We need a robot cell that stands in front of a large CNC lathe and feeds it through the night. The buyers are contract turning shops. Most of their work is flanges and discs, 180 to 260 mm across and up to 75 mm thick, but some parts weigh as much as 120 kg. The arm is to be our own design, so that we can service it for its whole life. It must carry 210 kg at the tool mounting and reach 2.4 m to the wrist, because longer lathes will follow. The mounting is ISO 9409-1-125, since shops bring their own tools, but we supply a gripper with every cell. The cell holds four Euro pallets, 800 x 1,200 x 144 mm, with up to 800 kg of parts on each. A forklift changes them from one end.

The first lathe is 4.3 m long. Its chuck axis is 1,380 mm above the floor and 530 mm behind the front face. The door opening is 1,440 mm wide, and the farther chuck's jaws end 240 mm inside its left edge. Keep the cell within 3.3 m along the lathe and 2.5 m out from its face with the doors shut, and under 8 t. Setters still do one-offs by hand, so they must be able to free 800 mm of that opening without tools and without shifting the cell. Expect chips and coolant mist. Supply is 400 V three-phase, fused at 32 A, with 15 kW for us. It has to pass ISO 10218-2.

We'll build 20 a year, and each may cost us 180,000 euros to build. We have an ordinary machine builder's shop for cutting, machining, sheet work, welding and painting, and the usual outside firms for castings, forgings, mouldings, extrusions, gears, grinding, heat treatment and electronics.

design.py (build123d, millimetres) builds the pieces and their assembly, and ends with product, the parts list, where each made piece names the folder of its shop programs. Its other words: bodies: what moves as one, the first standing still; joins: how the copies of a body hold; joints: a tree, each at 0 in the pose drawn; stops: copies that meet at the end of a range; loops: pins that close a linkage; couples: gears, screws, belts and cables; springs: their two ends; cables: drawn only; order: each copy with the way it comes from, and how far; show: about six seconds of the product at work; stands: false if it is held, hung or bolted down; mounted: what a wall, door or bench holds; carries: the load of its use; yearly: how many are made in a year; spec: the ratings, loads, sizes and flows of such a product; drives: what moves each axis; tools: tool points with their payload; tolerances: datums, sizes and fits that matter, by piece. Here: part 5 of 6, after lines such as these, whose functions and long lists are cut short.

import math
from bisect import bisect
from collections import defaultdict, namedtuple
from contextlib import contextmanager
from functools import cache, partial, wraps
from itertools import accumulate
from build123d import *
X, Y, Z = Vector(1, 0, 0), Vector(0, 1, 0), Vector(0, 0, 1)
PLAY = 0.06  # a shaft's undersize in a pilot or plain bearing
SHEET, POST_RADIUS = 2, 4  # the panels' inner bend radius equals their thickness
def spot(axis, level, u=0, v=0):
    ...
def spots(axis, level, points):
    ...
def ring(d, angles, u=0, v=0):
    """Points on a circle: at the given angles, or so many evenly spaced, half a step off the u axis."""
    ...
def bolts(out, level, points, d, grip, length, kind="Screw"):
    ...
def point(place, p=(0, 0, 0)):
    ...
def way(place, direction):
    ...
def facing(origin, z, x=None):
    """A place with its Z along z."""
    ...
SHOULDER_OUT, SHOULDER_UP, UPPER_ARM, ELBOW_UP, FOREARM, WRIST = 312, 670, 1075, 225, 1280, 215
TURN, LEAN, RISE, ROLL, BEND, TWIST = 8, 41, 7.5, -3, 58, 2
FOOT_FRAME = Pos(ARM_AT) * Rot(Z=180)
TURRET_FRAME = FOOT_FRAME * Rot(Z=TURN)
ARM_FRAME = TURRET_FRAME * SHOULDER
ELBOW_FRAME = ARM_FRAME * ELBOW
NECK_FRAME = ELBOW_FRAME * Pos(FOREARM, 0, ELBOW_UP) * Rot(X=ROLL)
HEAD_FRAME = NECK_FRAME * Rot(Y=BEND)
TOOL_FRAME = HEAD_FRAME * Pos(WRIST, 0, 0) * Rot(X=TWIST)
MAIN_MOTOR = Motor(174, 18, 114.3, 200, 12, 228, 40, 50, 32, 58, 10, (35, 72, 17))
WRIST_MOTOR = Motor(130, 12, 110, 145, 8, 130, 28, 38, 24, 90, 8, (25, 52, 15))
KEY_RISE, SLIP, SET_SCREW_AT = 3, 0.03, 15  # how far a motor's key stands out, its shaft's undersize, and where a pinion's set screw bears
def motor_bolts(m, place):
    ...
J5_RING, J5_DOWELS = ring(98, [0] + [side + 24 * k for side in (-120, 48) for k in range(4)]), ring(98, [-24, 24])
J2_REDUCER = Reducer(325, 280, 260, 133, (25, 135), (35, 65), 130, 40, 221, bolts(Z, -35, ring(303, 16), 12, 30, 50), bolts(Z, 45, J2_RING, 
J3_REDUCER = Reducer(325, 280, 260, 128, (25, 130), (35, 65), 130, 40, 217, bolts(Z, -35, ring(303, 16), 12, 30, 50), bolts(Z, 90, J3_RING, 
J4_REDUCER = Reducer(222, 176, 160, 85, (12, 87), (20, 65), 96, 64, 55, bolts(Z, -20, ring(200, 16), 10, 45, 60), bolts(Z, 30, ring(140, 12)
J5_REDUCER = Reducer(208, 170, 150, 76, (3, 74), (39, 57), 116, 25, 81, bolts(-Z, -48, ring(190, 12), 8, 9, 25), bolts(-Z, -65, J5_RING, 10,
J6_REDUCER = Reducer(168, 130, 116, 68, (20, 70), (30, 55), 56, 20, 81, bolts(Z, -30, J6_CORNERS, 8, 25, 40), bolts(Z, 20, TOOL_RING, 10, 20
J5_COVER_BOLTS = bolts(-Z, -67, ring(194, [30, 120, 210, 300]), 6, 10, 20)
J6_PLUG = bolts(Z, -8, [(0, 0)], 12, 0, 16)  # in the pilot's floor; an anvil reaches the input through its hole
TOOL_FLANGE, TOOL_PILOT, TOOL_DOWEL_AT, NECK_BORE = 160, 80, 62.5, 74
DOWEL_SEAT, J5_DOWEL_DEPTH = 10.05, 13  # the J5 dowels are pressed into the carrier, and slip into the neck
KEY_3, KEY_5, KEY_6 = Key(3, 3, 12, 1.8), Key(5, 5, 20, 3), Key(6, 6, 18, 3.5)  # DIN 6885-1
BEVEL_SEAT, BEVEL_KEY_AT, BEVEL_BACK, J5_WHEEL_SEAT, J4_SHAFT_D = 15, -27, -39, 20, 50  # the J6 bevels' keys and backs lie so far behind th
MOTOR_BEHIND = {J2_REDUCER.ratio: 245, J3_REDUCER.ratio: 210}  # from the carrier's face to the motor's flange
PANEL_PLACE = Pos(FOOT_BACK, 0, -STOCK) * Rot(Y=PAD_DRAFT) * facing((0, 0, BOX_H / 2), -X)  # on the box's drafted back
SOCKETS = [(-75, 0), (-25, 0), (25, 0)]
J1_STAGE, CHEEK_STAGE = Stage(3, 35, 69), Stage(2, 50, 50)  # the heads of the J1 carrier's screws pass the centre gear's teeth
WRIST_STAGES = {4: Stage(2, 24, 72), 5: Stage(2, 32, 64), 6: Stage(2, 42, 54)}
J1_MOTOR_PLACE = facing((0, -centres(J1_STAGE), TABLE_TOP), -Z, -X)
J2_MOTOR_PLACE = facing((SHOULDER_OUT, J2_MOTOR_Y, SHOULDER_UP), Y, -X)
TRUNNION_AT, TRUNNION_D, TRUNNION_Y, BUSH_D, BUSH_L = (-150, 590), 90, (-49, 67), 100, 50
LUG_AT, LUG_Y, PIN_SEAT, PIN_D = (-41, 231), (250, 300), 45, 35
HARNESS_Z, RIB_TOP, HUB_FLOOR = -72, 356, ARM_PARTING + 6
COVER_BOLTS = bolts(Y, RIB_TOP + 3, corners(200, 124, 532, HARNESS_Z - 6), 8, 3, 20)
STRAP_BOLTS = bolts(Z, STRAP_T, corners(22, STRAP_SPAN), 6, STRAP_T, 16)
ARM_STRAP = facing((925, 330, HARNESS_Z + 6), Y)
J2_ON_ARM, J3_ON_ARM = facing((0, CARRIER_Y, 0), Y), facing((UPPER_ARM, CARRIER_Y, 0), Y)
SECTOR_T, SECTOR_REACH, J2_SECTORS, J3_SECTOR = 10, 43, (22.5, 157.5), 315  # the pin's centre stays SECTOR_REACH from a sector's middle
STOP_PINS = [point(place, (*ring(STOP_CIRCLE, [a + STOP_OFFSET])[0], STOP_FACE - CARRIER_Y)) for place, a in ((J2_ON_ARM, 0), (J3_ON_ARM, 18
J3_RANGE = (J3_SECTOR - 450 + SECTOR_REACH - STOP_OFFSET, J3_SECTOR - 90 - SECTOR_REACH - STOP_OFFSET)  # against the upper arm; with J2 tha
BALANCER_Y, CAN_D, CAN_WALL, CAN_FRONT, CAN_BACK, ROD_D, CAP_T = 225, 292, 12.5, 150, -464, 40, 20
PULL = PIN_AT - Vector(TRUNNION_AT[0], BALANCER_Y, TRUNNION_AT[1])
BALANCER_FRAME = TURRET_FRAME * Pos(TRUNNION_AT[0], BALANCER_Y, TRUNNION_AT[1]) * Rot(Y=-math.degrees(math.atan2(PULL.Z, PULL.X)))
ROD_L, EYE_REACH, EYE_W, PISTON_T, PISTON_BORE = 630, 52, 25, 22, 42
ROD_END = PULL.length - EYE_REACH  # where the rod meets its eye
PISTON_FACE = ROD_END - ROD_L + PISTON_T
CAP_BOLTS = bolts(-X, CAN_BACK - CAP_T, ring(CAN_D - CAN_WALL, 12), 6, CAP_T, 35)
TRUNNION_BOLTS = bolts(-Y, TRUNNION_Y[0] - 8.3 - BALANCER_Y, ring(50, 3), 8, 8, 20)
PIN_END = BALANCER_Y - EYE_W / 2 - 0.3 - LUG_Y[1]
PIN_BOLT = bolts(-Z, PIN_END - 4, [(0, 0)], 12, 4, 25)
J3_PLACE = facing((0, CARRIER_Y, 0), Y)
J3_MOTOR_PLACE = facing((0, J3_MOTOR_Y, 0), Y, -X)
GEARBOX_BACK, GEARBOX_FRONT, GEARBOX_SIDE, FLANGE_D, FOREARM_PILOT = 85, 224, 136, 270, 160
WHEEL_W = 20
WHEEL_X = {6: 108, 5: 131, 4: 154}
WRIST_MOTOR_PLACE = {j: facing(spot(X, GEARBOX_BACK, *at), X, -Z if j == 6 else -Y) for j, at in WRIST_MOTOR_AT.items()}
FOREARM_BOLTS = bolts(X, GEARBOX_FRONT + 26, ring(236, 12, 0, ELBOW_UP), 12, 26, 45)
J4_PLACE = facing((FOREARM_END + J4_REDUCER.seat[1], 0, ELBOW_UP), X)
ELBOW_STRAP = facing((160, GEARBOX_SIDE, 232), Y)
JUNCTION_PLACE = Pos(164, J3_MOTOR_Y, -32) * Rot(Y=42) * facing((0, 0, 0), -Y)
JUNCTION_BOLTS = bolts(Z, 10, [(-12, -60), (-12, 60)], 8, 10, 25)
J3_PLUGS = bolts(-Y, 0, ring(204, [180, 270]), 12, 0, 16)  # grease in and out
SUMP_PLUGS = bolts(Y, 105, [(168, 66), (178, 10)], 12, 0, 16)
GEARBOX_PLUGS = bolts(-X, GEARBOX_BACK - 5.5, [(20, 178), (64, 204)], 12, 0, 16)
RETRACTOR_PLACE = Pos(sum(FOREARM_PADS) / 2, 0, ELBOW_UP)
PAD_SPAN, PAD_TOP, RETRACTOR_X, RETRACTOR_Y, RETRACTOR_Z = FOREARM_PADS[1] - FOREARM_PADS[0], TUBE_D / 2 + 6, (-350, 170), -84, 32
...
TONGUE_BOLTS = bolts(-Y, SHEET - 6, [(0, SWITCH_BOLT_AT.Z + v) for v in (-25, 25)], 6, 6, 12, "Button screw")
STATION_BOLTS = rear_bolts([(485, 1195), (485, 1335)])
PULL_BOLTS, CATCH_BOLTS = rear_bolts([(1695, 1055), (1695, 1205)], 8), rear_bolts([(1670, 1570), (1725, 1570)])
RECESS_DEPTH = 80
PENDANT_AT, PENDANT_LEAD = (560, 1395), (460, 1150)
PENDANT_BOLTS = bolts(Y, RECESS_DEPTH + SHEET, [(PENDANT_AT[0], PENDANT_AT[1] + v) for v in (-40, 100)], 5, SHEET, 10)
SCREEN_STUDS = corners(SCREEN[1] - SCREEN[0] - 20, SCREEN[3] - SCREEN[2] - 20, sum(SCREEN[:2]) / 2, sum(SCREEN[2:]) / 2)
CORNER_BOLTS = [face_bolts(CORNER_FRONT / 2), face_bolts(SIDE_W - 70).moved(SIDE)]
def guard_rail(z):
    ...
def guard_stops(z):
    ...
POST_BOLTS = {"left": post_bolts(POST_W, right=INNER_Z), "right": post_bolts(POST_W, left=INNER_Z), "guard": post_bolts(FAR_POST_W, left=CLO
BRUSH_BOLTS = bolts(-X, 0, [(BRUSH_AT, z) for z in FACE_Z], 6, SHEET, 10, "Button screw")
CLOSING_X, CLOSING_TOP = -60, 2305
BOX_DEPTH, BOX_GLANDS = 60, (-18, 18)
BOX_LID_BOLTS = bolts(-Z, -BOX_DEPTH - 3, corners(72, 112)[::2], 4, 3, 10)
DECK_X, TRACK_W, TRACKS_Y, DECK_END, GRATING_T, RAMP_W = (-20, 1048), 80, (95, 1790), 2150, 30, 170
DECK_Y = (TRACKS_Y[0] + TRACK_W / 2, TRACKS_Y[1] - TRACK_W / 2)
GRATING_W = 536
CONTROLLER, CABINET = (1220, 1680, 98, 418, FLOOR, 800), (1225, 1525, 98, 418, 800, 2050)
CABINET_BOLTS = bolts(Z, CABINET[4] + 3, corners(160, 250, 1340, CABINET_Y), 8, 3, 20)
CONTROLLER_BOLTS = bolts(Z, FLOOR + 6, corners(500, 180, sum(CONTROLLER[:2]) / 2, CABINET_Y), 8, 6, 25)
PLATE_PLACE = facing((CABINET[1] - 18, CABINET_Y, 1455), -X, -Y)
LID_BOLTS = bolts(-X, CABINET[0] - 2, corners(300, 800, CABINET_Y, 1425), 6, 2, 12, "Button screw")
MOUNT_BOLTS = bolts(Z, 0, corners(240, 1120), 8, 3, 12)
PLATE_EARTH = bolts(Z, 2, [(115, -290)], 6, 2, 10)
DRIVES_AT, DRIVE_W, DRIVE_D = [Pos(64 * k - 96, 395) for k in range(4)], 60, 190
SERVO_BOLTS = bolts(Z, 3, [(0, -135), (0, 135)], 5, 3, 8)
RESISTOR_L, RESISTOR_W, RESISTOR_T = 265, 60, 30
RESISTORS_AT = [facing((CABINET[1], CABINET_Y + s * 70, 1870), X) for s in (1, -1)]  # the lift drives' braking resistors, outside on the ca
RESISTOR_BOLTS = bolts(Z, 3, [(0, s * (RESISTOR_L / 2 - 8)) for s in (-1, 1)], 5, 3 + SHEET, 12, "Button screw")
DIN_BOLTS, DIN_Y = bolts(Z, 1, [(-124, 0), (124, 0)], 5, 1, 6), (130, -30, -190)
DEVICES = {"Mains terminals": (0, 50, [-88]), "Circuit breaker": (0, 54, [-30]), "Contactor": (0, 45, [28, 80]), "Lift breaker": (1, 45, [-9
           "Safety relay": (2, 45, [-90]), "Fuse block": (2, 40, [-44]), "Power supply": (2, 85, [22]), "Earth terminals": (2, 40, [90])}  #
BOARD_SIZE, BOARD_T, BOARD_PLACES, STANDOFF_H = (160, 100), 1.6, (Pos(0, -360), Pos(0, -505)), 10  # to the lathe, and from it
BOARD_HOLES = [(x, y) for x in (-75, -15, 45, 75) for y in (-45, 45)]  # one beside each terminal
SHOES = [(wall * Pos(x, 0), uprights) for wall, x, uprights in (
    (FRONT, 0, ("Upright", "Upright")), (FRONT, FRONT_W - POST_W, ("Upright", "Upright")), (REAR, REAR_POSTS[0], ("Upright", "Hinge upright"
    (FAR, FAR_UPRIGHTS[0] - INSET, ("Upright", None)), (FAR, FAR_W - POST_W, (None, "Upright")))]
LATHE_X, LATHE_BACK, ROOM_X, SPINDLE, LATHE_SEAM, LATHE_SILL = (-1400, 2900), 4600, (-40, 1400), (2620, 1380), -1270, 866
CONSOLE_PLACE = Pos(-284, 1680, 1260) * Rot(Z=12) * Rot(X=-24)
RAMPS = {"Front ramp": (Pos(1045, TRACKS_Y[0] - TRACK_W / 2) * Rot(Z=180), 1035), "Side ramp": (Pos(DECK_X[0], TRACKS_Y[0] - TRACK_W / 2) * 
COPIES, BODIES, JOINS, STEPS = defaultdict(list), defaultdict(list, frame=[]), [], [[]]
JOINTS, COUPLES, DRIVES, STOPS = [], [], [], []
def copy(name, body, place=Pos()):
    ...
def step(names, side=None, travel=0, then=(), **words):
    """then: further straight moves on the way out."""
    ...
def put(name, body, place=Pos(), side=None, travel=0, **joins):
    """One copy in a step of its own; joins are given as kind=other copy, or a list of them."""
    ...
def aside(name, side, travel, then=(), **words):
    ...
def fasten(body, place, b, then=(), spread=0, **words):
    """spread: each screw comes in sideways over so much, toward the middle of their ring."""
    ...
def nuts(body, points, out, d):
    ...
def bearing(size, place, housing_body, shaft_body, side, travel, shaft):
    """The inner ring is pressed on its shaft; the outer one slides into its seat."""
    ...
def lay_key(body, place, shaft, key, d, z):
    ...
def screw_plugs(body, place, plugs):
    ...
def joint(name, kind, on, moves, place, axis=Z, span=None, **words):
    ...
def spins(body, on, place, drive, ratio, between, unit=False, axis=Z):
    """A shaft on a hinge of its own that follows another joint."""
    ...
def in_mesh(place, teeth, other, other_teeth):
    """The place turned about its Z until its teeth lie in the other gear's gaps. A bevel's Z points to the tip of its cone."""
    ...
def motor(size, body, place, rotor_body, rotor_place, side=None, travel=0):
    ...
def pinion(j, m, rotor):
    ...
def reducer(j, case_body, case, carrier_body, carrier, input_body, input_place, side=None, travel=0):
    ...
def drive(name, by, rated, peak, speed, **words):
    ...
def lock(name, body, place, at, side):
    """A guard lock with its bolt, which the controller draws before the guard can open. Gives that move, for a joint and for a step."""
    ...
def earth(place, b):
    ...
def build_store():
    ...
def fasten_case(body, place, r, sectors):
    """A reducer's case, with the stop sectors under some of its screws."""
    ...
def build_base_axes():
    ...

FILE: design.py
def build_balancer():
    left, pull = way(TURRET_FRAME, Y), way(BALANCER_FRAME, X)
    along = lambda x: BALANCER_FRAME * facing((x, 0, 0), X)
    for y, side in ((TRUNNION_Y[1] - BUSH_L - 1, left), (TRUNNION_Y[0], -left)):  # the first lies back from the trunnion's fillet
        put("Trunnion bush", "turret", TURRET_FRAME * facing(spot(Y, y, *TRUNNION_AT), Y), side, 60, press="Turret-1")
    with aside("balancer", left, 200):
        can = put("Balancer can", "balancer", BALANCER_FRAME)
        head = put("Balancer head", "balancer", along(CAN_FRONT), pull, 20, weld=can)
        put("Trunnion", "balancer", BALANCER_FRAME * facing((0, 0, 0), -Y), -left, 30, weld=can)
        put("Rod bush", "balancer", along(CAN_FRONT - 4.5), pull, 40, press=head)
        for name in ("Balancer spring", "Inner spring"):
            put(name, "balancer", along(PISTON_FACE), -pull, 660)
        with aside("balancer rod", -pull, 850):
            rod = put("Balancer rod", "balancer rod", along(ROD_END - ROD_L))
            put("Piston", "balancer rod", along(ROD_END - ROD_L), pull, ROD_L + 10, press=rod)
        put("Rod end", "balancer rod", BALANCER_FRAME * Pos(PULL.length, 0), pull, 50)
        put("Balancer cap", "balancer", BALANCER_FRAME * facing((CAN_BACK, 0, 0), -X), -pull, 20)
        fasten("balancer", BALANCER_FRAME, CAP_BOLTS)
        put("Jack plug", "balancer", BALANCER_FRAME * facing((CAN_BACK - CAP_T, 0, 0), -X), -pull, 16)
    put("Trunnion washer", "balancer", BALANCER_FRAME * facing((0, TRUNNION_BOLTS.points[0].Y, 0), Y), -left, 20)
    fasten("balancer", BALANCER_FRAME, TRUNNION_BOLTS)
    joint("balancer swing", "hinge", "turret", "balancer", BALANCER_FRAME * Pos(0, -190), Y)
    joint("balancer stroke", "slide", "balancer", "balancer rod", along(CAN_FRONT), Z)


def build_upper_arm():
    left, pin = way(ARM_FRAME, Y), ARM_FRAME * facing(spot(Y, LUG_Y[1], *LUG_AT), Y)
    with aside("upper arm", left, 200):
        arm = put("Upper arm", "upper arm", ARM_FRAME)
        for k, p in enumerate(STOP_PINS, 1):
            place = ARM_FRAME * facing(p, -Y)
            with aside(f"stop pin {k}", -left, 80):
                stop = put("Stop pin", "upper arm", place)
                put("Stop sleeve", "upper arm", place, left, 60, press=stop)
            JOINS.append([stop, arm, "press"])
    fasten("upper arm", ARM_FRAME * J2_ON_ARM, J2_REDUCER.carrier_bolts)
    put("Lug pin", "upper arm", pin, left, 110, press=arm)
    way_out = [way(ARM_FRAME, -X) * 85, left * 250]
    step([copy("Pin washer", "upper arm", pin * Pos(Z=PIN_END - 4))], -left, 15, way_out)
    fasten("upper arm", pin, PIN_BOLT, way_out)


def build_shaft(j, axis):
    """A wrist shaft with its bearings, and the wheel on its tail."""
    s, body, ahead = SHAFTS[j], f"J{j} shaft", way(axis, Z)
    shaft = put(body, body, axis)
    if j == 5:
        steady = [copy(f"Steady {part}", body, axis * Pos(Z=STEADY_AT)) for part in ("bush", "jacket")]
        step(steady, ahead, J5_END - STEADY_AT + 5)
        JOINS.append([steady[1], shaft, "press"])
    for d, a, _ in s.bores:
        put("Needle bearing" if j == 5 else "Needle bearing 35", body, axis * Pos(Z=a), ahead * (1 if a > 500 else -1), 25, press=shaft)
    if j == 4:
        bearing("6010", axis * Pos(Z=GEARBOX_FRONT - 8), "elbow", body, -ahead, 90, shaft)
    else:
        put(f"Thrust bearing {s.keys[0][1]}", body, axis * Pos(Z=WHEEL_X[j] + WHEEL_W), -ahead, 45)
    lay_key(body, axis, shaft, *s.keys[0])
    put(f"J{j} wheel", body, axis * Pos(Z=WHEEL_X[j]), -ahead, 45, press=shaft)
    if j == 6:
        put("Support ring", body, axis * Pos(Z=J6_TAIL), -ahead, 20)
        bearing("6804", axis * Pos(Z=s.start), "elbow", body, -ahead, 20, shaft)


def build_forearm(axis):
    """All that is pressed on the shafts' front ends goes on before the elbow housing hides their tails from the anvil."""
    ahead, tip, j4 = way(axis, Z), axis * Pos(Z=FOREARM), ELBOW_FRAME * J4_PLACE
    build_shaft(4, axis)
    put("Forearm", "elbow", ELBOW_FRAME * Pos(Z=ELBOW_UP), ahead, 850)
    lay_key("J4 shaft", axis, "J4 shaft-1", *SHAFTS[4].keys[1])
    reducer(4, "elbow", j4, "neck", NECK_FRAME * J4_ON_NECK, "J4 shaft", j4, ahead, 320)
    JOINS.append(["J4 reducer input-1", "J4 shaft-1", "press"])
    fasten("elbow", j4, J4_REDUCER.case_bolts)
    with aside("J5 shaft", -ahead, 1250):
        build_shaft(5, axis)
    bearing("6307", tip * Pos(Z=NECK_BACK), "neck", "J5 shaft", ahead, 240, "J5 shaft-1")
    put("Neck sleeve", "J5 shaft", tip * Pos(Z=NECK_BACK + 21), ahead, 220)
    bearing("6207", tip * Pos(Z=NOSE_BEARING[0]), "neck", "J5 shaft", ahead, 80, "J5 shaft-1")
    with aside("J6 shaft", -ahead, 1250):
        build_shaft(6, axis)
    for j in (5, 6):
        lay_key(f"J{j} shaft", axis, f"J{j} shaft-1", *SHAFTS[j].keys[1])
    for j in (5, 6):
        put(f"J{j} bevel pinion", f"J{j} shaft", tip, ahead, 70, press=f"J{j} shaft-1")

def build_elbow():
    left, ahead = way(ELBOW_FRAME, Y), way(ELBOW_FRAME, X)
    j3, j3_motor, axis = ELBOW_FRAME * J3_PLACE, ELBOW_FRAME * J3_MOTOR_PLACE, ELBOW_FRAME * facing((0, 0, ELBOW_UP), X)
    with aside("elbow", -left, 60):
        put("Elbow housing", "elbow", ELBOW_FRAME)
        for plugs in (J3_PLUGS, SUMP_PLUGS, GEARBOX_PLUGS):
            screw_plugs("elbow", ELBOW_FRAME, plugs)
        reducer(3, "elbow", j3, "upper arm", ARM_FRAME * J3_ON_ARM, "J3 rotor", j3_motor * Pos(Z=MOTOR_BEHIND[J3_REDUCER.ratio]), left, 160)
        fasten_case("elbow", j3, J3_REDUCER, [J3_SECTOR])
    fasten("upper arm", ARM_FRAME * J3_ON_ARM, J3_REDUCER.carrier_bolts)
    by = motor("Main motor", "elbow", j3_motor, "J3 rotor", j3_motor, -left, 80)
    fasten("elbow", Pos(), motor_bolts(MAIN_MOTOR, j3_motor))
    joint("J3", "hinge", "upper arm", "elbow", j3 * Pos(Z=-60), -Z, [end + LEAN - RISE for end in J3_RANGE])
    STOPS.extend({"joint": "J3", "at": end + LEAN - RISE, "between": ["Stop sector-3", "Stop sleeve-3"]} for end in J3_RANGE)
    spins("J3 rotor", "elbow", j3_motor, "J3", J3_REDUCER.ratio, ["J3 reducer input-1", "J3 reducer carrier-1"], True)
    drive("J3", by, 4900, 12000, 110)
    with aside("forearm", ahead, 150):
        build_forearm(axis)
    fasten("elbow", ELBOW_FRAME, FOREARM_BOLTS, spread=40)
    motors = {}
    for j in (4, 5, 6):
        place, body = ELBOW_FRAME * WRIST_MOTOR_PLACE[j], f"J{j} rotor"
        rotor = in_mesh(place, WRIST_STAGES[j].pinion, axis, WRIST_STAGES[j].wheel)
        with aside(f"J{j} motor", -ahead, 105):
            motors[j] = motor("Wrist motor", "elbow", place, body, rotor)
            pinion(j, WRIST_MOTOR, rotor)
        fasten("elbow", Pos(), motor_bolts(WRIST_MOTOR, place))
        spins(body, "elbow", rotor, f"J{j} shaft", -WRIST_STAGES[j].wheel / WRIST_STAGES[j].pinion, [f"J{j} pinion-1", f"J{j} wheel-1"])
    retractor = ELBOW_FRAME * RETRACTOR_PLACE
    with aside("retractor", way(ELBOW_FRAME, Z), 120):
        put("Retractor bracket", "elbow", retractor)
        put("Cable retractor", "elbow", retractor, -left, 20)
        fasten("elbow", retractor, RETRACTOR_BOLTS)
    fasten("elbow", retractor, PAD_BOLTS)
    junction = ELBOW_FRAME * JUNCTION_PLACE
    step([copy(f"Junction {part}", "elbow", junction) for part in ("box", "terminals", "lid")], -left, 30)
    fasten("elbow", junction, JUNCTION_BOLTS)
    for body, place in (("elbow", ELBOW_FRAME * ELBOW_STRAP), ("upper arm", ARM_FRAME * ARM_STRAP)):
        put("Harness strap", body, place, left, 20)
        fasten(body, place, STRAP_BOLTS)
    put("Harness cover", "upper arm", ARM_FRAME * facing((532, RIB_TOP, HARNESS_Z - 6), Y), left, 20)
    fasten("upper arm", ARM_FRAME, COVER_BOLTS)
    return axis, motors


def build_wrist(axis, motors):
    ahead, left, out = way(ELBOW_FRAME, X), way(NECK_FRAME, Y), way(HEAD_FRAME, X)
    tip = axis * Pos(Z=FOREARM)

    j4 = ELBOW_FRAME * J4_PLACE
    put("Neck", "neck", NECK_FRAME, ahead, 260)
    fasten("neck", NECK_FRAME * J4_ON_NECK, J4_REDUCER.carrier_bolts, spread=60)
    put("Head", "head", HEAD_FRAME, out, 260)
    j5 = NECK_FRAME * J5_PLACE
    wheel = in_mesh(j5 * Pos(Z=NECK_LEFT), J5_WHEEL.teeth, tip, J5_PINION.teeth)
    with aside("J5 reducer", left, 120):
        reducer(5, "head", HEAD_FRAME * J5_PLACE, "neck", j5, "J5 input", wheel * Pos(Z=-NECK_LEFT))
        for p in J5_DOWELS:
            put("J5 dowel", "neck", j5 * Pos(*p, -J5_DOWEL_DEPTH), -left, 30, press="J5 reducer carrier-1")
        put("J5 bevel wheel", "J5 input", wheel, -left, 30, press="J5 reducer input-1")
    fasten("neck", j5, J5_REDUCER.carrier_bolts)
    fasten("head", HEAD_FRAME * J5_PLACE, J5_REDUCER.case_bolts)
    put("Wrist cover", "head", HEAD_FRAME * J5_PLACE, left, 40)
    fasten("head", HEAD_FRAME * J5_PLACE, J5_COVER_BOLTS)
    put("Grease nipple", "head", HEAD_FRAME * J5_PLACE * facing(Z * -93, -Z), left, 10)
    first = in_mesh(HEAD_FRAME * facing((0, 0, 0), Y), J6_BEVEL.teeth, tip, J6_BEVEL.teeth)
    second = in_mesh(HEAD_FRAME * facing((CROSS_X, 0, 0), Y), CHEEK_STAGE.pinion, first, CHEEK_STAGE.wheel)
    # The first shaft crosses the open gap between neck and head: its bearings' seals shut both grease chambers.
    for body, place, inner_body, size in (("J6 first cross", first, "neck", "6204 2RS"), ("J6 second cross", second, "head", "6204")):
        with aside(body, -left, 110):
            shaft = put("Cross shaft", body, place)
            bearing(size, place * Pos(Z=-78), "head", body, left, 70, shaft)
            put("Cross spacer", body, place * Pos(Z=-64), left, 60)
            bearing(size, place * Pos(Z=NECK_RIGHT), inner_body, body, left, 50, shaft)
            lay_key(body, place, shaft, KEY_5, BEVEL_SEAT, BEVEL_KEY_AT)
            put("J6 bevel", body, place, left, 30, press=shaft)
        put("Thrust bearing 20", body, place * Pos(Z=CROSS_BACK - 3 + PLAY), -left, 10)
    put("Gear cover", "head", HEAD_FRAME, -left, 20)
    fasten("head", HEAD_FRAME, GEAR_COVER_BOLTS)
    for name, p in (("Grease nipple", COVER_NIPPLE), ("Cable eye", COVER_EYE)):
        put(name, "head", HEAD_FRAME * facing(p, -Y), -left, 15)
    j6, flange = HEAD_FRAME * J6_PLACE, TOOL_FRAME * facing((0, 0, 0), X)
    last = in_mesh(j6 * Pos(Z=CROSS_X - WRIST) * Rot(X=180), J6_BEVEL.teeth, second, J6_BEVEL.teeth)
    with aside("J6 reducer", out, 70):
        reducer(6, "head", j6, "tool", flange, "J6 input", last * Rot(X=180) * Pos(Z=WRIST - CROSS_X))
        put("J6 bevel", "J6 input", last, -out, 30, press="J6 reducer input-1")
        screw_plugs("tool", flange, J6_PLUG)
    fasten("head", j6, J6_REDUCER.case_bolts)

    joint("J4", "hinge", "elbow", "neck", j4 * Pos(Z=-40), Z, (-360 - ROLL, 360 - ROLL))
    spins("J4 shaft", "elbow", axis * Pos(Z=GEARBOX_FRONT), "J4", J4_REDUCER.ratio, ["J4 reducer input-1", "J4 reducer carrier-1"], True)
    joint("J5", "hinge", "neck", "head", j5 * Pos(Z=-40), -Z, (-125 - BEND, 125 - BEND))
    spins("J5 input", "head", j5 * Pos(Z=-40), "J5", J5_REDUCER.ratio, ["J5 reducer input-1", "J5 reducer carrier-1"], True)
    spins("J5 shaft", "elbow", tip * Pos(Z=NECK_BACK), "J5 input", 1 / J5_REDUCER.ratio - 1, ["J5 bevel pinion-1", "J5 bevel wheel-1"])  # one to one, less the head's own turn
    joint("J6", "hinge", "head", "tool", j6 * Pos(Z=-40), Z, (-360 - TWIST, 360 - TWIST))
    spins("J6 input", "head", j6 * Pos(Z=-40), "J6", J6_REDUCER.ratio, ["J6 reducer input-1", "J6 reducer carrier-1"], True)
    spins("J6 second cross", "head", second * Pos(Z=-60), "J6 input", 1, ["J6 bevel-2", "J6 bevel-3"])
    spins("J6 first cross", "head", first * Pos(Z=-70), "J6 second cross", -1, ["Cross shaft-1", "Cross shaft-2"])
    spins("J6 shaft", "elbow", axis * Pos(Z=100), "J6 first cross", -1, ["J6 bevel pinion-1", "J6 bevel-1"])
    drive("J4", motors[4], 1400, 3400, 140)
    drive("J5", motors[5], 1400, 3400, 140, **{"with": "J4"})
    drive("J6", motors[6], 750, 1800, 220, **{"with": "J5"})


def build_gripper():
    out, up, left = (way(TOOL_FRAME, a) for a in (X, Z, Y))
    flange, cross = TOOL_FRAME * facing((0, 0, 0), X), TOOL_FRAME * CROSS_PLACE
    with aside("tool spacer", out, 30):
        spacer = put("Tool spacer", "tool", flange)
        put("Tool dowel", "tool", flange * Pos(TOOL_DOWEL_AT, 0), -out, 30, press=spacer)  # its lands lie along the screws' circle
    fasten("tool", flange, J6_REDUCER.carrier_bolts)
    put("Gripper back", "tool", TOOL_FRAME, out, 20)
    fasten("tool", TOOL_FRAME, SPACER_BOLTS)
    for y, z in TIE_AT:
        put("Tie bar", "tool", TOOL_FRAME * facing((SPACER_L + BACK_T, y, z), X), out, 20)
    fasten("tool", TOOL_FRAME, TIE_BOLTS)
    put("Tool plug", "tool", TOOL_FRAME, -left, 60)
    fasten("tool", TOOL_FRAME, PLUG_BOLTS)
    crown, ratio = cross * Pos(Z=SCREW_Z) * Rot(X=180), CROWN.teeth / JAW_PINION.teeth
    with aside("gripper", -up, 140):
        body = put("Gripper cross", "tool", cross)
        put("Gib", "tool", cross, -up, 20)
        for k, quarter in enumerate(QUARTERS, 1):
            arm, jaw, screw = cross * quarter, f"jaw {k}", f"jaw screw {k}"
            radial, mesh = way(arm, X), in_mesh(arm * facing((0, 0, SCREW_Z), -X), JAW_PINION.teeth, crown, CROWN.teeth)
            axis = mesh * Rot(X=180)
            fasten("tool", arm, GIB_BOLTS)
            put("Screw bush", "tool", axis * Pos(Z=SLOT_START - 21), radial, 190, press=body)
            with aside(jaw, radial, 230):
                step([copy("Jaw screw", screw, axis), copy("Jaw nut", jaw, axis * Pos(Z=SLIDE_X[1] - NUT_L))])
                put("Jaw slide", jaw, arm, -radial, 220, press=f"Jaw nut-{k}")
                put("Thrust bearing 12", screw, axis * Pos(Z=SLOT_START + PLAY), -radial, 55)
                bearing("7301", axis * Pos(Z=ARM_REACH), "tool", screw, radial, 20, f"Jaw screw-{k}")
            step([gear := copy("Jaw pinion", screw, mesh)], -radial, 18, [up * 60])
            JOINS.append([gear, f"Jaw screw-{k}", "press"])
            put("End cap", "tool", arm, radial, 20)
            fasten("tool", arm, END_CAP_BOLTS)
            put("Finger", jaw, arm, way(arm, Y), 40)
            fasten(jaw, arm, FINGER_BOLTS)
            joint("jaws" if k == 1 else jaw, "slide", "tool", jaw, axis * Pos(Z=SLIDE_AT), Z, JAW_STROKE)
            STOPS.extend({"joint": JOINTS[-1]["name"], "at": at, "between": [f"Jaw slide-{k}", stop]} for at, stop in zip(JAW_STROKE, ("Gib-1", f"End cap-{k}")))
            if k == 1:
                spins(screw, "tool", axis * Pos(Z=51), "jaws", -360 / JAW_LEAD, ["Jaw screw-1", "Jaw nut-1"], True)
                spins("crown", "tool", cross * Pos(Z=30), screw, -1 / ratio, ["Crown gear-1", "Jaw pinion-1"])
            else:
                spins(screw, "tool", axis * Pos(Z=51), "crown", -ratio, [f"Jaw pinion-{k}", "Crown gear-1"])
                COUPLES.append({"follows": jaw, "drive": screw, "ratio": -JAW_LEAD / 360, "between": [f"Jaw nut-{k}", f"Jaw screw-{k}"], "unit": True})
        put("Gripper base", "tool", TOOL_FRAME, up, 20)
        fasten("tool", cross, CROSS_BOLTS)
        with aside("gripper drive", up, 60):
            step([copy("Gripper drive", "tool", TOOL_FRAME), copy("Gripper drive shaft", "crown", cross)])
            put("Crown gear", "crown", crown, -up, 40)
            put("Set screw", "crown", crown * facing((-(CROWN.bore - SLIP) / 2 - 8, 0, -CROWN.set_screw), -X), way(crown, -X), 12)
        fasten("tool", TOOL_FRAME, DRIVE_BOLTS)
    fasten("tool", TOOL_FRAME, BACK_BOLTS)
    put("Gripper end", "tool", TOOL_FRAME, out, 20)
    fasten("tool", TOOL_FRAME, END_BOLTS)
    put("Blind grommet", "tool", TOOL_FRAME * facing(spot(X, BOX_END, *GROMMET_AT), X), out, 20, snap="Gripper end-1")
    put("Gripper hood", "tool", TOOL_FRAME, up, 160)
    for row in HOOD_BOLTS:
        fasten("tool", TOOL_FRAME, row)
    drive("jaws", ("Gripper drive-1", "Gripper drive shaft-1"), 24000, 48000, 25)  # all four jaws together


def build_cabinets():
    put("Arm controller", "frame", Pos(), Z, 50)
    fasten("frame", Pos(), CONTROLLER_BOLTS)
    earth(Pos(), EARTH_BOLT)
    put("Cabinet", "frame", Pos(), Z, 50)
    fasten("frame", Pos(), CABINET_BOLTS, [-X * 220])
    for place in RESISTORS_AT:
        put("Braking resistor", "frame", place, X, 20)
        fasten("frame", place, RESISTOR_BOLTS)
        nuts("frame", [p - X * RESISTOR_BOLTS.grip for p in RESISTOR_BOLTS.moved(place).points], -X, 5)
    with aside("mounting plate", -X, 320):
        put("Mounting plate", "frame", PLATE_PLACE)
        for place in DRIVES_AT:
            put("Servo drive", "frame", PLATE_PLACE * place, -X, 20)
            fasten("frame", PLATE_PLACE * place, SERVO_BOLTS)
        for k, y in enumerate(DIN_Y):
            place = PLATE_PLACE * Pos(0, y)
            with aside(f"devices {k + 1}", -X, 20):
                rail = put("DIN rail", "frame", place)
                for x, name in sorted((x, name) for name, (row, _, places) in DEVICES.items() for x in places if row == k):
                    put(name, "frame", place * Pos(x, 0), way(place, X), 190 - x, clamp=rail)
            fasten("frame", place, DIN_BOLTS)
        for place in BOARD_PLACES:
            board = PLATE_PLACE * place
            step([copy("Standoff", "frame", board * Pos(p)) for p in BOARD_HOLES], -X, 20)
            put("Interface board", "frame", board * Pos(Z=STANDOFF_H), -X, 20)
            fasten("frame", board, bolts(Z, STANDOFF_H + BOARD_T, BOARD_HOLES, 3, BOARD_T, 6))
        earth(PLATE_PLACE, PLATE_EARTH)
    fasten("frame", PLATE_PLACE, MOUNT_BOLTS, [-X * 300])
    put("Cabinet lid", "frame", Pos(), -X, 25)
    fasten("frame", Pos(), LID_BOLTS)


def build_platform():
    with aside("platform", -X, 200):
        near = put("Track", "frame", Pos(0, TRACKS_Y[0]))
        bearers = [put(name, "frame", Pos(x, 0), Y, 30, weld=near) for name, x in (("Edge bearer", DECK_X[0] + 20), ("Bearer", 70), ("Bearer", 535), ("Bearer", 1000))]
        far = put("Track", "frame", Pos(0, TRACKS_Y[1]), Y, 30, weld=bearers)
        put("Deck cover", "frame", Pos(), Y, 30, weld=far)
        for (name, (place, length)), other in zip(RAMPS.items(), (near, bearers[0])):
            with aside(name, way(place, Y), 30):
                ramp = put(name, "frame", place)
                for x in (0, length - 3):
                    put("Ramp end", "frame", place * Pos(x, 0), -Z, 60, weld=ramp)
            JOINS.append([ramp, other, "weld"])
    for k in (-1, 0, 1):
        put("Grating", "frame", Pos(534, sum(DECK_Y) / 2 + k * (GRATING_W + 2), FLOOR - GRATING_T), Z, 50, rests=bearers[1:])


def inward(wall, z):
    """The way out from behind a wall, for what sits at that height or above."""
    return [way(wall, Y) * 100, Z * (WALL_TOP + 20 - z)]


def fasten_flanges(body, wall, x0, x1, z0, z1, right_sheets=2):
    """A panel between two posts is screwed to their uprights."""
    for b in (flange_bolts(x0 - SHEET, X, z0, z1), flange_bolts(x1 + SHEET * (right_sheets - 1), -X, z0, z1, right_sheets)):
        fasten(body, wall, b, [way(wall, b.out) * 110, *inward(wall, b.points[0].Z)])


def hang(name, body, wall, *edges):
    put(name, body, wall, way(wall, -Y), 60)
    fasten_flanges(body, wall, *edges)


def build_walls():
    for k, (place, uprights) in enumerate(SHOES, 1):
        short = (POST_W - REAR_POST_W) * (k == 4)  # the rear post's
        with aside(f"post frame {k}", Z, 60):
            shoe = put("Rear shoe" if short else "Shoe", "frame", place)
            for name, x in zip(uprights, (INSET + short, POST_W - INSET)):
                if name:
                    put(name, "frame", place * Pos(x, 0), Z, 20, weld=shoe)
        fasten("frame", place, SHOE_BOLTS)
    for z in RAIL_Z:
        put("Rail bar", "frame", FRONT * Pos(Z=z), Y, 30)
        for x in FRONT_UPRIGHTS:
            fasten("frame", FRONT, back_bolts(x, z, BAR_T, 30))
        carriages = [copy("Guard carriage", "guard", facing((x, SHEET - RAIL_25.top, z), Y)) for x in TAIL_UPRIGHTS]
        step([copy("Guard rail", "frame", guard_rail(z)), *carriages], Y, 40)
        fasten("frame", guard_rail(z), rail_bolts(RAIL_25, GUARD_RAIL_L), aside={carriages[0]: [105, 0, 0]})
        for place, toward in zip(guard_stops(z), (1, -1)):
            stop = put("End stop", "frame", place, Y, 40)
            fasten("frame", place, STOP_BOLT)
            put("Guard buffer", "frame", place * Pos(toward * (STOP_L + BUFFER_L) / 2, 0), Y, 40, glue=stop)


def build_guard():
    guard_free, guard_drawn = lock("Guard switch", "frame", Pos(), SWITCH_BOLT_AT, Y)
    fasten("frame", FRONT, back_bolts(INSET, SWITCH_Z, 20, 30), [Y * 30])
    with aside("guard", Z, 2500):
        corner = put("Corner upright", "guard")
        fronts = [put("Front tube", "guard", Pos(CORNER_FRONT - SHEET, BEHIND + 20, z), X, 30, weld=corner) for z in (SILL_Z, LINTEL_Z)]
        sides = [put("Side tube", "guard", Pos(BEHIND + 20, CORNER_FRONT - SHEET, z) * Rot(Z=90), Y, 30, weld=corner) for z in (SILL_Z, LINTEL_Z)]
        for x in TAIL_UPRIGHTS:
            put("Tail upright", "guard", Pos(x, 0), -Y, 30, weld=fronts)
        for x in SIDE_UPRIGHTS:
            put("Upright", "guard", SIDE * Pos(x, 0), -X, 30, weld=sides)
        put("Roller lug", "guard", Pos(BEHIND + 40, ROLLERS_AT[1][1] + 20, SILL_Z), X, 30, weld=sides[0])
        for k, ((x, y), side) in enumerate(zip(ROLLERS_AT, (Y, -Y)), 1):
            place = facing((x, y, SILL_Z), side)
            step([copy("Roller stud", "guard", place), copy("Roller", f"roller {k}", place * Pos(Z=4 + PLAY))], side, 70)
            nuts("guard", [point(place, Z * -40)], -side, 12)
            joint(f"roller {k}", "hinge", "guard", f"roller {k}", place * Pos(Z=16))
            COUPLES.append({"follows": f"roller {k}", "drive": "guard", "between": [f"Roller-{k}", f"Track-{k}"], "friction": True})
    for z in RAIL_Z:
        for x in TAIL_UPRIGHTS:
            fasten("guard", facing((x, SHEET - RAIL_25.top, z), Y), carriage_bolts(RAIL_25, TUBE_WALL), [Y * 45, -X * 700])
    put("Tube plug", "guard", Pos(CORNER_FRONT / 2, CORNER_FRONT / 2, UPRIGHT_TOP), Z, 30, press=corner)
    put("Corner post", "guard", Pos(), Z, 2450)
    put("Guard post", "guard", SIDE, -X, 60)
    for row in (*CORNER_BOLTS, *(b.moved(SIDE) for b in (*POST_BOLTS["guard"], face_bolts(SIDE_UPRIGHTS[2])))):
        fasten("guard", Pos(), row)
    put("Closing post", "guard", Pos(), -X, 150)
    fasten("guard", SIDE, flange_bolts(SHEET, -X, 0, CLOSING_TOP))
    for name, z0, z1 in zip(("Lower guard panel", "Window panel", "Upper guard panel"), GUARD_SEAMS, GUARD_SEAMS[1:]):
        put(name, "guard", Pos(), Z, WALL_TOP - z0 + 20)
        fasten_flanges("guard", Pos(), CORNER_FRONT, PANEL_END, z0, z1, 1)
    tape = put("Front pane tape", "guard", Pos(), Y, 100, glue="Window panel-1")
    put("Front pane", "guard", Pos(Y=TAPE_T), Y, 100, glue=tape)
    hang("Door surround", "guard", SIDE, FAR_POST_W, SIDE_W - CORNER_SIDE, GUARD_LOW, HEADER_SEAM)
    hang("Door header", "guard", SIDE, FAR_POST_W, SIDE_W - CORNER_SIDE, HEADER_SEAM, WALL_TOP)
    door = put("Door", "door", SIDE, -X, 60)
    tape = put("Door pane tape", "door", SIDE, X, 100, glue=door)
    put("Door pane", "door", SIDE * Pos(Y=TAPE_T), X, 100, glue=tape)
    for z in HINGES_Z:
        step([copy("Hinge door leaf", "door", SIDE * Pos(Z=z)), copy("Hinge frame leaf", "guard", SIDE * Pos(Z=z))], -X, 20)
        for body, side in (("door", -1), ("guard", 1)):
            fasten(body, SIDE, hinge_bolts(side, z))
            nuts(body, [p + X * (3 + SHEET) for p in hinge_bolts(side, z).moved(SIDE).points], X, 5)
    step([copy("Button station", "guard", SIDE), copy("Stop button", "guard", SIDE * facing((485, -24, 1225), -Y))], -X, 30)
    fasten("guard", SIDE, STATION_BOLTS, inward(SIDE, 800))
    door_free, door_drawn = lock("Guard lock", "guard", SIDE, LOCK_AT, -X)
    fasten("guard", SIDE, LOCK_BOLTS, inward(SIDE, 800))
    step([copy("Door handle", "door", SIDE)], -X, 50, aside=door_drawn)
    fasten("door", SIDE, DOOR_HANDLE_BOLTS, inward(SIDE, 800))
    for name, b in (("Pull handle", PULL_BOLTS), ("Door catch", CATCH_BOLTS)):
        put(name, "guard", SIDE, -X, 50)
        fasten("guard", SIDE, b, inward(SIDE, 800))
    step([copy("Guard tongue", "guard")], X, 50, aside=guard_drawn)
    fasten("guard", Pos(TAIL_UPRIGHTS[0], 0), TONGUE_BOLTS)
    joint("guard", "slide", "frame", "guard", Pos(TAIL_UPRIGHTS[0], -20, RAIL_Z[0]), X, (0, GUARD_TRAVEL), after=guard_free)
    joint("door", "hinge", "guard", "door", SIDE * Pos(HINGE_X, HINGE_Y, HINGES_Z[1]), Z, (0, DOOR_OPEN), after=door_free)
    STOPS.extend([{"joint": "guard", "at": 0, "between": ["Guard carriage-1", "Guard buffer-1"]}, {"joint": "guard", "at": GUARD_TRAVEL, "between": ["Guard carriage-2", "Guard buffer-2"]},
                  {"joint": "door", "at": 0, "between": ["Door-1", "Side tube-1"]}, {"joint": "door", "at": DOOR_OPEN, "between": ["Door-1", "Hinge frame leaf-1"]}])

def build_panels():
    for side, place in (("left", FRONT), ("right", FRONT * Pos(FRONT_W - POST_W, 0))):
        put(f"{side.capitalize()} post", "frame", place, -Y, 120)
        for row in POST_BOLTS[side]:
            fasten("frame", place, row)
    put("Brush strip", "frame", FRONT, Z, WALL_TOP)
    fasten("frame", FRONT, BRUSH_BOLTS)
    x, z = PENDANT_AT
    with aside("console", -Y, 120):
        panel = put("Console panel", "frame", FRONT)
        recess = put("Pendant recess", "frame", FRONT, Y, 50, weld=panel)
        put("Pendant grommet", "frame", FRONT * facing(spot(Y, RECESS_DEPTH, *PENDANT_LEAD), -Y), -Y, 20, snap=recess)
        step([*(copy(name, "frame", FRONT) for name in ("Pendant", "Pendant display", "Pendant keypad")), copy("Pendant stop button", "frame", FRONT * facing((x + 62, -12, z + 122), -Y))], -Y, 100)
        fasten("frame", FRONT, PENDANT_BOLTS)
        put("Touchscreen", "frame", FRONT, -Y, 70)
        nuts("frame", [point(FRONT, p) for p in spots(Y, SHEET, SCREEN_STUDS)], Y, 5)
        main, key = (FRONT * facing(spot(Y, 0, *at), -Y) for at in (MAIN_SWITCH_AT, KEY_SWITCH_AT))
        put("Switch box", "frame", main, Y, 20)
        for name, place, behind in (("Main switch", main, 2 * SHEET), ("Key switch", key, SHEET)):
            put(name, "frame", place, -Y, 60)
            put("Panel nut", "frame", place * facing(Z * -behind, -Z), Y, 70)
        put("Switch box lid", "frame", main, Y, 20)
        fasten("frame", main, BOX_LID_BOLTS)
    fasten_flanges("frame", FRONT, POST_W, FRONT_W - POST_W, FLOOR, HEADER_SEAM)
    hang("Front header", "frame", FRONT, POST_W, FRONT_W - POST_W, HEADER_SEAM, WALL_TOP)
    put("Far panel", "frame", FAR, Z, 2450)
    fasten("frame", FAR, face_bolts(*FAR_UPRIGHTS))
    for name, x, width in zip(("Hinge post", "Rear post"), REAR_POSTS, (POST_W, REAR_POST_W)):
        put(name, "frame", REAR * Pos(x, 0), X, 60)
        fasten("frame", REAR, face_bolts(x + INSET, x + width - INSET))
    gland = REAR * facing(spot(Y, 0, *SUPPLY_AT), -Y)
    put("Cable gland", "frame", gland, X, 20)
    step([copy("Socket nut", "frame", gland * Pos(Z=-SHEET - 6))], -X, 20, inward(REAR, SUPPLY_AT[1]))
    with aside("rear panel", X, 60):
        put("Rear panel", "frame", REAR)
        free, drawn = lock("Guard lock", "frame", REAR * LOADING_LOCK, LOCK_AT, X)
        fasten("frame", REAR * LOADING_LOCK, LOCK_BOLTS)
    fasten_flanges("frame", REAR, POST_W, REAR_POSTS[1], LOADING_TOP, WALL_TOP)
    hinges = [REAR * hinge for hinge in LOADING_HINGES]
    with aside("loading door", X, 60, aside=drawn):
        put("Loading door", "loading door", REAR)
        for place in hinges:
            step([copy("Hinge door leaf", "loading door", place), copy("Hinge frame leaf", "frame", place)], X, 20)
            fasten("loading door", place, hinge_bolts(-1, 0))
            nuts("loading door", [p - X * (3 + SHEET) for p in hinge_bolts(-1, 0).moved(place).points], -X, 5)
        put("Door handle", "loading door", REAR * LOADING_LOCK, X, 50)
        fasten("loading door", REAR * LOADING_LOCK, DOOR_HANDLE_BOLTS)
    for place in hinges:
        fasten("frame", place, hinge_bolts(1, 0))
    joint("loading door", "hinge", "frame", "loading door", REAR * LOADING_HINGES[1] * Pos(HINGE_X, HINGE_Y), Z, (0, DOOR_OPEN), after=free)
    STOPS.extend([{"joint": "loading door", "at": 0, "between": ["Door handle-2", "Guard lock-2"]}, {"joint": "loading door", "at": DOOR_OPEN, "between": ["Loading door-1", "Hinge frame leaf-5"]}])


def stand_lathe():
    parts = [copy(f"Lathe {name}", "frame") for name in ("housing", "end", "door", "plinth", "lining", "turret", "console arm")]
    parts += [copy(f"Lathe {name}", "frame", CONSOLE_PLACE) for name in ("console", "screen", "keyboard", "handle", "stop button")]
    parts += [copy("Lathe chuck", "frame", facing((x + 4 * s, *SPINDLE), X * s)) for x, s in zip(ROOM_X, (1, -1))]
    step(parts, Y, 1500)


put("Base plate", "frame")
build_cabinets()
build_store()
build_base_axes()
build_balancer()
build_upper_arm()
build_wrist(*build_elbow())
build_gripper()
build_platform()
build_walls()
build_guard()
build_panels()
stand_lathe()

# ---------------------------------------------------------------- cables

CABLES, SLEEVE, SERVO, SIGNAL, MAINS, EARTH = [], "#8d8d96 rubber", "#e07818 rubber", "#2f7a3c rubber", "black rubber", "#9ab520 rubber"


def on(body, place, *points):
    return [(body, point(place, p)) for p in points]


def fixed(*points):
    return on("frame", Pos(), *points)


def cable(d, finish, *legs):
    CABLES.append({"d": d, "finish": finish, "through": [[body, [round(c, 1) for c in p]] for leg in legs for body, p in leg]})


def to_socket(body, place, m, power):
    """The last points of a motor's power and brake lead, or of its encoder's."""
    x, z = (m.flange / 2 + 22, 25 - m.body) if power else (m.flange / 2 + 12, -m.body - m.brake - 14)
    return on(body, place, (x + 30, 0, z), (x, 0, z))


def terminal(name, v, shift=0, copy=0):
    """A device on one of the cabinet's rails, from above (v = 1) or below."""
    row, _, places = DEVICES[name]
    return on("frame", PLATE_PLACE, *((places[copy] + shift, DIN_Y[row] + v * y, 30) for y in (75, 45)))


def duct(side, *ys):
    """Up or down beside the mounting plate."""
    return on("frame", PLATE_PLACE, *((side * 132, y, 70) for y in ys))


def link(d, finish, a, b, *between):
    cable(d, finish, a[::-1], *between, b)


def cabinet_back(side, y):
    """Out of the slot in the cabinet's back."""
    return duct(side, -440, -520) + fixed((1450, y, CABINET[4] + 48), (CABINET[1] + 30, y, CABINET[4] + 42))


def to_controller(y, x=1585):
    return fixed((x - 8, y, CONTROLLER[5] + 34), (x, y, CONTROLLER[5]))


def to_floor(y):
    return fixed((1665, y, CONTROLLER[5] + 42), (1708, y, CONTROLLER[5] - 40), (1710, y, 150), (1735, y, FLOOR + 38), (1790, y, FLOOR + 16))


def to_console(y, z):
    """Along the floor, round the guard's travel, and back behind the fixed front at the height z."""
    return to_floor(y) + fixed((2100, y, FLOOR + 14), (2390, y, FLOOR + 14), (2300 + y, y / 2, 110), (2300 + y, -18, 330), (2300 + y, -22, z - 120), (2320, -28, z))


ARM_TIE, ELBOW_TIE = facing((760, 346, -74), X, Z), facing((294, 90, 114), Vector(0, -6, -5), X)  # Z along the harness, X across its three sleeves


def wire_arm():
    for k, (u, _) in zip((-1, 0, 1), SOCKETS):
        y = 170 + 26 * k
        cable(22, MAINS, fixed((1630, y, CONTROLLER[5]), (1630, y, 1200), (1640, y, 1600), (1760, y, 1720), (2000, y, 1735), (2300 - 15 * k, y + 170, 1720), (2510 - 25 * k, 800, 1690), (2530 - 25 * k, 1300, 1700)),
              on("frame", FOOT_FRAME * PANEL_PLACE, (u, 0, 140), (u, 0, 55)))
        s = 24 * k
        cable(24, SLEEVE, on("frame", FOOT_FRAME * PANEL_PLACE, (u, 0, -25), (u, 0, -90)), on("frame", FOOT_FRAME, (-220, s, 62), (-85, s, 62), (-22, s, 90), (0, s, 160)),
              on("turret", TURRET_FRAME, (0, s, 300), (4, s, 375), (45, 15 + 0.7 * s, 432 - 0.7 * s), (125, 35, 442 - s), (163, 100, 440 - s), (163, 175, 415 - s), (165, 260, 385 - s), (200, 345, 410 - s), (250, 368, 520 - s)),
              on("upper arm", ARM_FRAME, (-20, 362, s), (150, 350, s - 5), (300, 343, s - 38), (420, 341, s - 76), (650, 341, s - 78), *(point(ARM_TIE, (s, 0, z)) for z in (-25, 25)), (925, 345, s - 66), (1010, 352, s - 52)),
              on("elbow", ELBOW_FRAME, (-0.8 * s, 388, 45 - 0.6 * s), (-45 - s, 352, 170 + 0.2 * s), (-22 - 0.6 * s, 245, 236 + 0.8 * s), (90, 158, 234 + s), (160, 152, 232 + s), (222, 160, 228 + s),
                 (280 + 0.8 * s, 138, 168 + 0.3 * s), *(point(ELBOW_TIE, (s, 0, z)) for z in (-20, 20)), (280 + 0.7 * s, 36, 76 - 0.5 * s), (258, -60 + s, 55)),
              on("elbow", ELBOW_FRAME * JUNCTION_PLACE, (0, 105, 95 + s), (0, 40, 95 + s)))
    tie = [*ring(28, range(-90, 91, 45), 24), *ring(28, range(90, 271, 45), -24)]
    for body, place in (("upper arm", ARM_FRAME * ARM_TIE), ("elbow", ELBOW_FRAME * ELBOW_TIE)):  # cable ties
        cable(4, "white plastic", on(body, place, *tie, tie[0]))
    for power, d, finish, s in ((True, 11, SERVO, 7), (False, 7, SIGNAL, -7)):
        for side, place, last in ((1, J1_MOTOR_PLACE, [(-150, -100, 520), (-178, -135, 545 if power else 610)]), (-1, J2_MOTOR_PLACE, [(135, -110, 560), (130, -205 if power else -270, 630)])):
            cable(d, finish, on("frame", FOOT_FRAME * PANEL_PLACE, (SOCKETS[1][0] + s, 9 * side, -25)), on("frame", FOOT_FRAME, (-330, s, 72 + 22 * side), (-85, s, 62 + 22 * side), (-22 - 16 * side, s, 90 + 16 * side), (-22 * side, s, 160)),
                  on("turret", TURRET_FRAME, (-22 * side, s, 300), (-22 * side, s, 390), (5 - 20 * side, 10 + s, 480), (40 - 14 * side, -30, 520 + 2 * s),
                     *((x, -61, 520 + 2 * s) for x in ((0, -40, -95) if side > 0 else (76, 100))), *last), to_socket("turret", TURRET_FRAME * place, MAIN_MOTOR, power))
        out = on("elbow", ELBOW_FRAME * JUNCTION_PLACE, (s, 40, 140), (s, 110, 140))
        cable(d, finish, out, on("elbow", ELBOW_FRAME, (150, -150 + s, 75), (20, -175 + s, 104), (-115, -200 if power else -260, 80)), to_socket("elbow", ELBOW_FRAME * J3_MOTOR_PLACE, MAIN_MOTOR, power))
        for j, last in ((4, [(40, -205, 135)]), (5, [(60, -195, 210)]), (6, [(40, -215, 95), (-125, -190, 120), (-150 + s, -30, 160), (-110, 40, 176)])):
            cable(d, finish, out, on("elbow", ELBOW_FRAME, (165, -165 + s, 95), *last), to_socket("elbow", ELBOW_FRAME * WRIST_MOTOR_PLACE[j], WRIST_MOTOR, power))
    through = [(x, RETRACTOR_Y - 30, RETRACTOR_Z) for x in (RETRACTOR_X[0] - 40, RETRACTOR_X[0], 0, RETRACTOR_X[1], RETRACTOR_X[1] + 30)]
    cable(13, MAINS, on("elbow", ELBOW_FRAME * JUNCTION_PLACE, (0, 40, 55), (0, 110, 55)), on("elbow", ELBOW_FRAME, (205, -150, 130), (235, -160, 225)), on("elbow", ELBOW_FRAME * RETRACTOR_PLACE, *through),
          on("elbow", ELBOW_FRAME, (950, -128, 264), (1030, -136, 272)), on("neck", NECK_FRAME, (-150, -138, 50)), on("head", HEAD_FRAME, *(COVER_EYE + Vector(x, -18) for x in (-50, 0, 50))),
          on("tool", TOOL_FRAME, (-20, -140, 50), (45, -132, 58), (68, PLUG_AT[0] - 22, 60)))
    cable(11, SERVO, on("tool", TOOL_FRAME, (SPACER_L, *PLUG_AT), (SPACER_L + BACK_T + 5, *PLUG_AT), (240, -66, 10), (275, -40, 4)))


def wire_mains():
    main = FRONT * facing(spot(Y, 0, *MAIN_SWITCH_AT), -Y)
    into_switch = lambda x, z: on("frame", main, (x + 90, z, -55), (x + 8, z + 55, -40), (x, -82, -38), (x / 2, -10, -38))
    cable(20, MAINS, on("frame", REAR, *((SUPPLY_AT[0] + x, y, z) for x, y, z in ((420, -150, 10), (220, -150, 12), (70, -140, 80), (0, -90, 150), (0, -30, SUPPLY_AT[1]), (0, 40, SUPPLY_AT[1])))),
          fixed((2550, 110, 200), (2555, -10, 380), (2550, -22, 900), (2420, -28, 1040), (2100, -30, 1040)), into_switch(BOX_GLANDS[1], -165))
    link(20, MAINS, terminal("Mains terminals", -1), into_switch(BOX_GLANDS[0], -195), duct(-1, 0, -300), cabinet_back(-1, 222), to_console(222, 1010), fixed((2100, -30, 1010)))
    chain = [("Mains terminals", 0), ("Circuit breaker", 0), ("Contactor", 0), ("Contactor", 1)]
    for v, (a, i), (b, k) in zip((1, -1, 1), chain, chain[1:]):
        link(16, MAINS, terminal(a, v, 10, i), terminal(b, v, -10, k))
    link(16, MAINS, terminal("Circuit breaker", -1), to_controller(340), duct(-1, 20, -300), cabinet_back(-1, 340))
    link(16, MAINS, terminal("Circuit breaker", -1, -12), terminal("Branch breaker", 1, 0, 2))
    link(8, MAINS, terminal("Branch breaker", -1, 0, 2), terminal("Power supply", 1))
    branches = [("Lift breaker", 0, 12), ("Lift breaker", 1, 12), ("Branch breaker", 0, 8), ("Branch breaker", 1, 8)]
    for k, (name, i, d) in enumerate(branches):
        link(16, MAINS, terminal("Contactor", -1, 0, 1), terminal(name, 1, 0, i))
        link(d, MAINS, terminal(name, -1, 0, i), drive_plug(k, 12, -70), on("frame", PLATE_PLACE * DRIVES_AT[k], (12, -480, 130), (12, -330, 210), (12, -160, 240)))
    link(8, EARTH, terminal("Mains terminals", -1, 16), terminal("Earth terminals", 1), on("frame", PLATE_PLACE, (-40, 30, 120), (70, -90, 120)))
    link(6, EARTH, terminal("Earth terminals", -1, 10), on("frame", PLATE_PLACE, PLATE_EARTH.points[0] + Vector(0, 30, 6), PLATE_EARTH.points[0] + Vector(0, 21, 1)))
    link(8, EARTH, terminal("Earth terminals", -1), fixed(*(EARTH_BOLT.points[0] + p for p in (Vector(-10, 55, 25), Vector(0, 23, 1)))), duct(1, -330), cabinet_back(1, 135), to_floor(150)[:3])


def drive_plug(k, x, y):
    return on("frame", PLATE_PLACE * DRIVES_AT[k], (x, y, DRIVE_D + 50), (x, y, DRIVE_D + 15))


def wire_drives():
    roof = lambda k, s: on("frame", PLATE_PLACE * DRIVES_AT[k], (s, 150, 215), (s, 235, 150))
    for y, source in ((-70, terminal("Fuse block", 1, -10)[::-1] + duct(-1, -90, 200)), (0, terminal("Safety relay", 1, -14)[::-1] + duct(-1, -90, 200)),
                      (70, (cabinet_back(-1, 360) + to_controller(360))[::-1] + duct(-1, -200, 200))):
        cable(6, SIGNAL, source, on("frame", PLATE_PLACE * DRIVES_AT[0], (-45, y - 60, 200)), drive_plug(0, -17, y))
        for k in range(3):
            link(6, SIGNAL, drive_plug(k, -17, y + 6), drive_plug(k + 1, -17, y - 6))
    for k, at in enumerate(SCREWS_AT):
        for power, d, finish, s in ((True, 11, SERVO, 8), (False, 7, SIGNAL, -8)):
            over = [(1560, 250 + s, 2140), (1750, 205 + s, 2130), (1930, 200 + s, 2080), (2030, 255, 2030 - s)]
            over += [(2070 + s, 420, 1800), (2085 + s, 560, 1682), *((x + s, y, 1674) for x, y in ((2100, 700), (2160, 900), (2480, 1130), (2580, 1400), (2520, 1545), (2440, 1640))), (2380, 1765 + s, 1678), (2200, 1845, 1760), (2060, 1880, 1900)] * k
            link(d, finish, drive_plug(k, 12, 70 * power), to_socket("frame", at * facing(Z * BRACKET_TOP, -Z), MAIN_MOTOR, power), roof(k, s), fixed(*over))
    for k, place in enumerate(RESISTORS_AT):
        link(8, MAINS, drive_plug(k, 12, 109), on("frame", place, *((18, RESISTOR_L / 2 + y, RESISTOR_T / 2) for y in (50, -18))),
             on("frame", PLATE_PLACE * DRIVES_AT[k], (22, 165, 215), (22, 222, 130)), on("frame", place, (18, 222, -40)))
    down = lambda k, y: on("frame", PLATE_PLACE * DRIVES_AT[k], (30, -20, 250), (36, -150, 235)) + duct(1, 150, -200) + cabinet_back(1, y)
    loop = fixed((1665, 262, CONTROLLER[5] + 42), (1702, 262, 790), (1702, 275, 730), (1702, 335, 690), (1702, 392, 735), (1702, 402, 860))  # it hangs deeper as the lift goes down
    top = LIFT_MID + BACK_PLATE_H / 2
    link(12, SERVO, drive_plug(2, 12, 70), on("lift", FORK_FRAME, (-180, -90, -20), (-180, -48, -20)), down(2, 262), loop,
         on("lift", Pos(), (1702, 402, top - 20), (1700, 440, top + 25), (1695, 478, top - 20), (1620, 480, 1280), (1550, 500, 1140), (1440, 620, 1060), (1220, 880, 1060), (1210, 965, 1140)))
    link(12, SERVO, drive_plug(3, 12, 70), to_controller(245), down(3, 245))  # joins the arm's harness
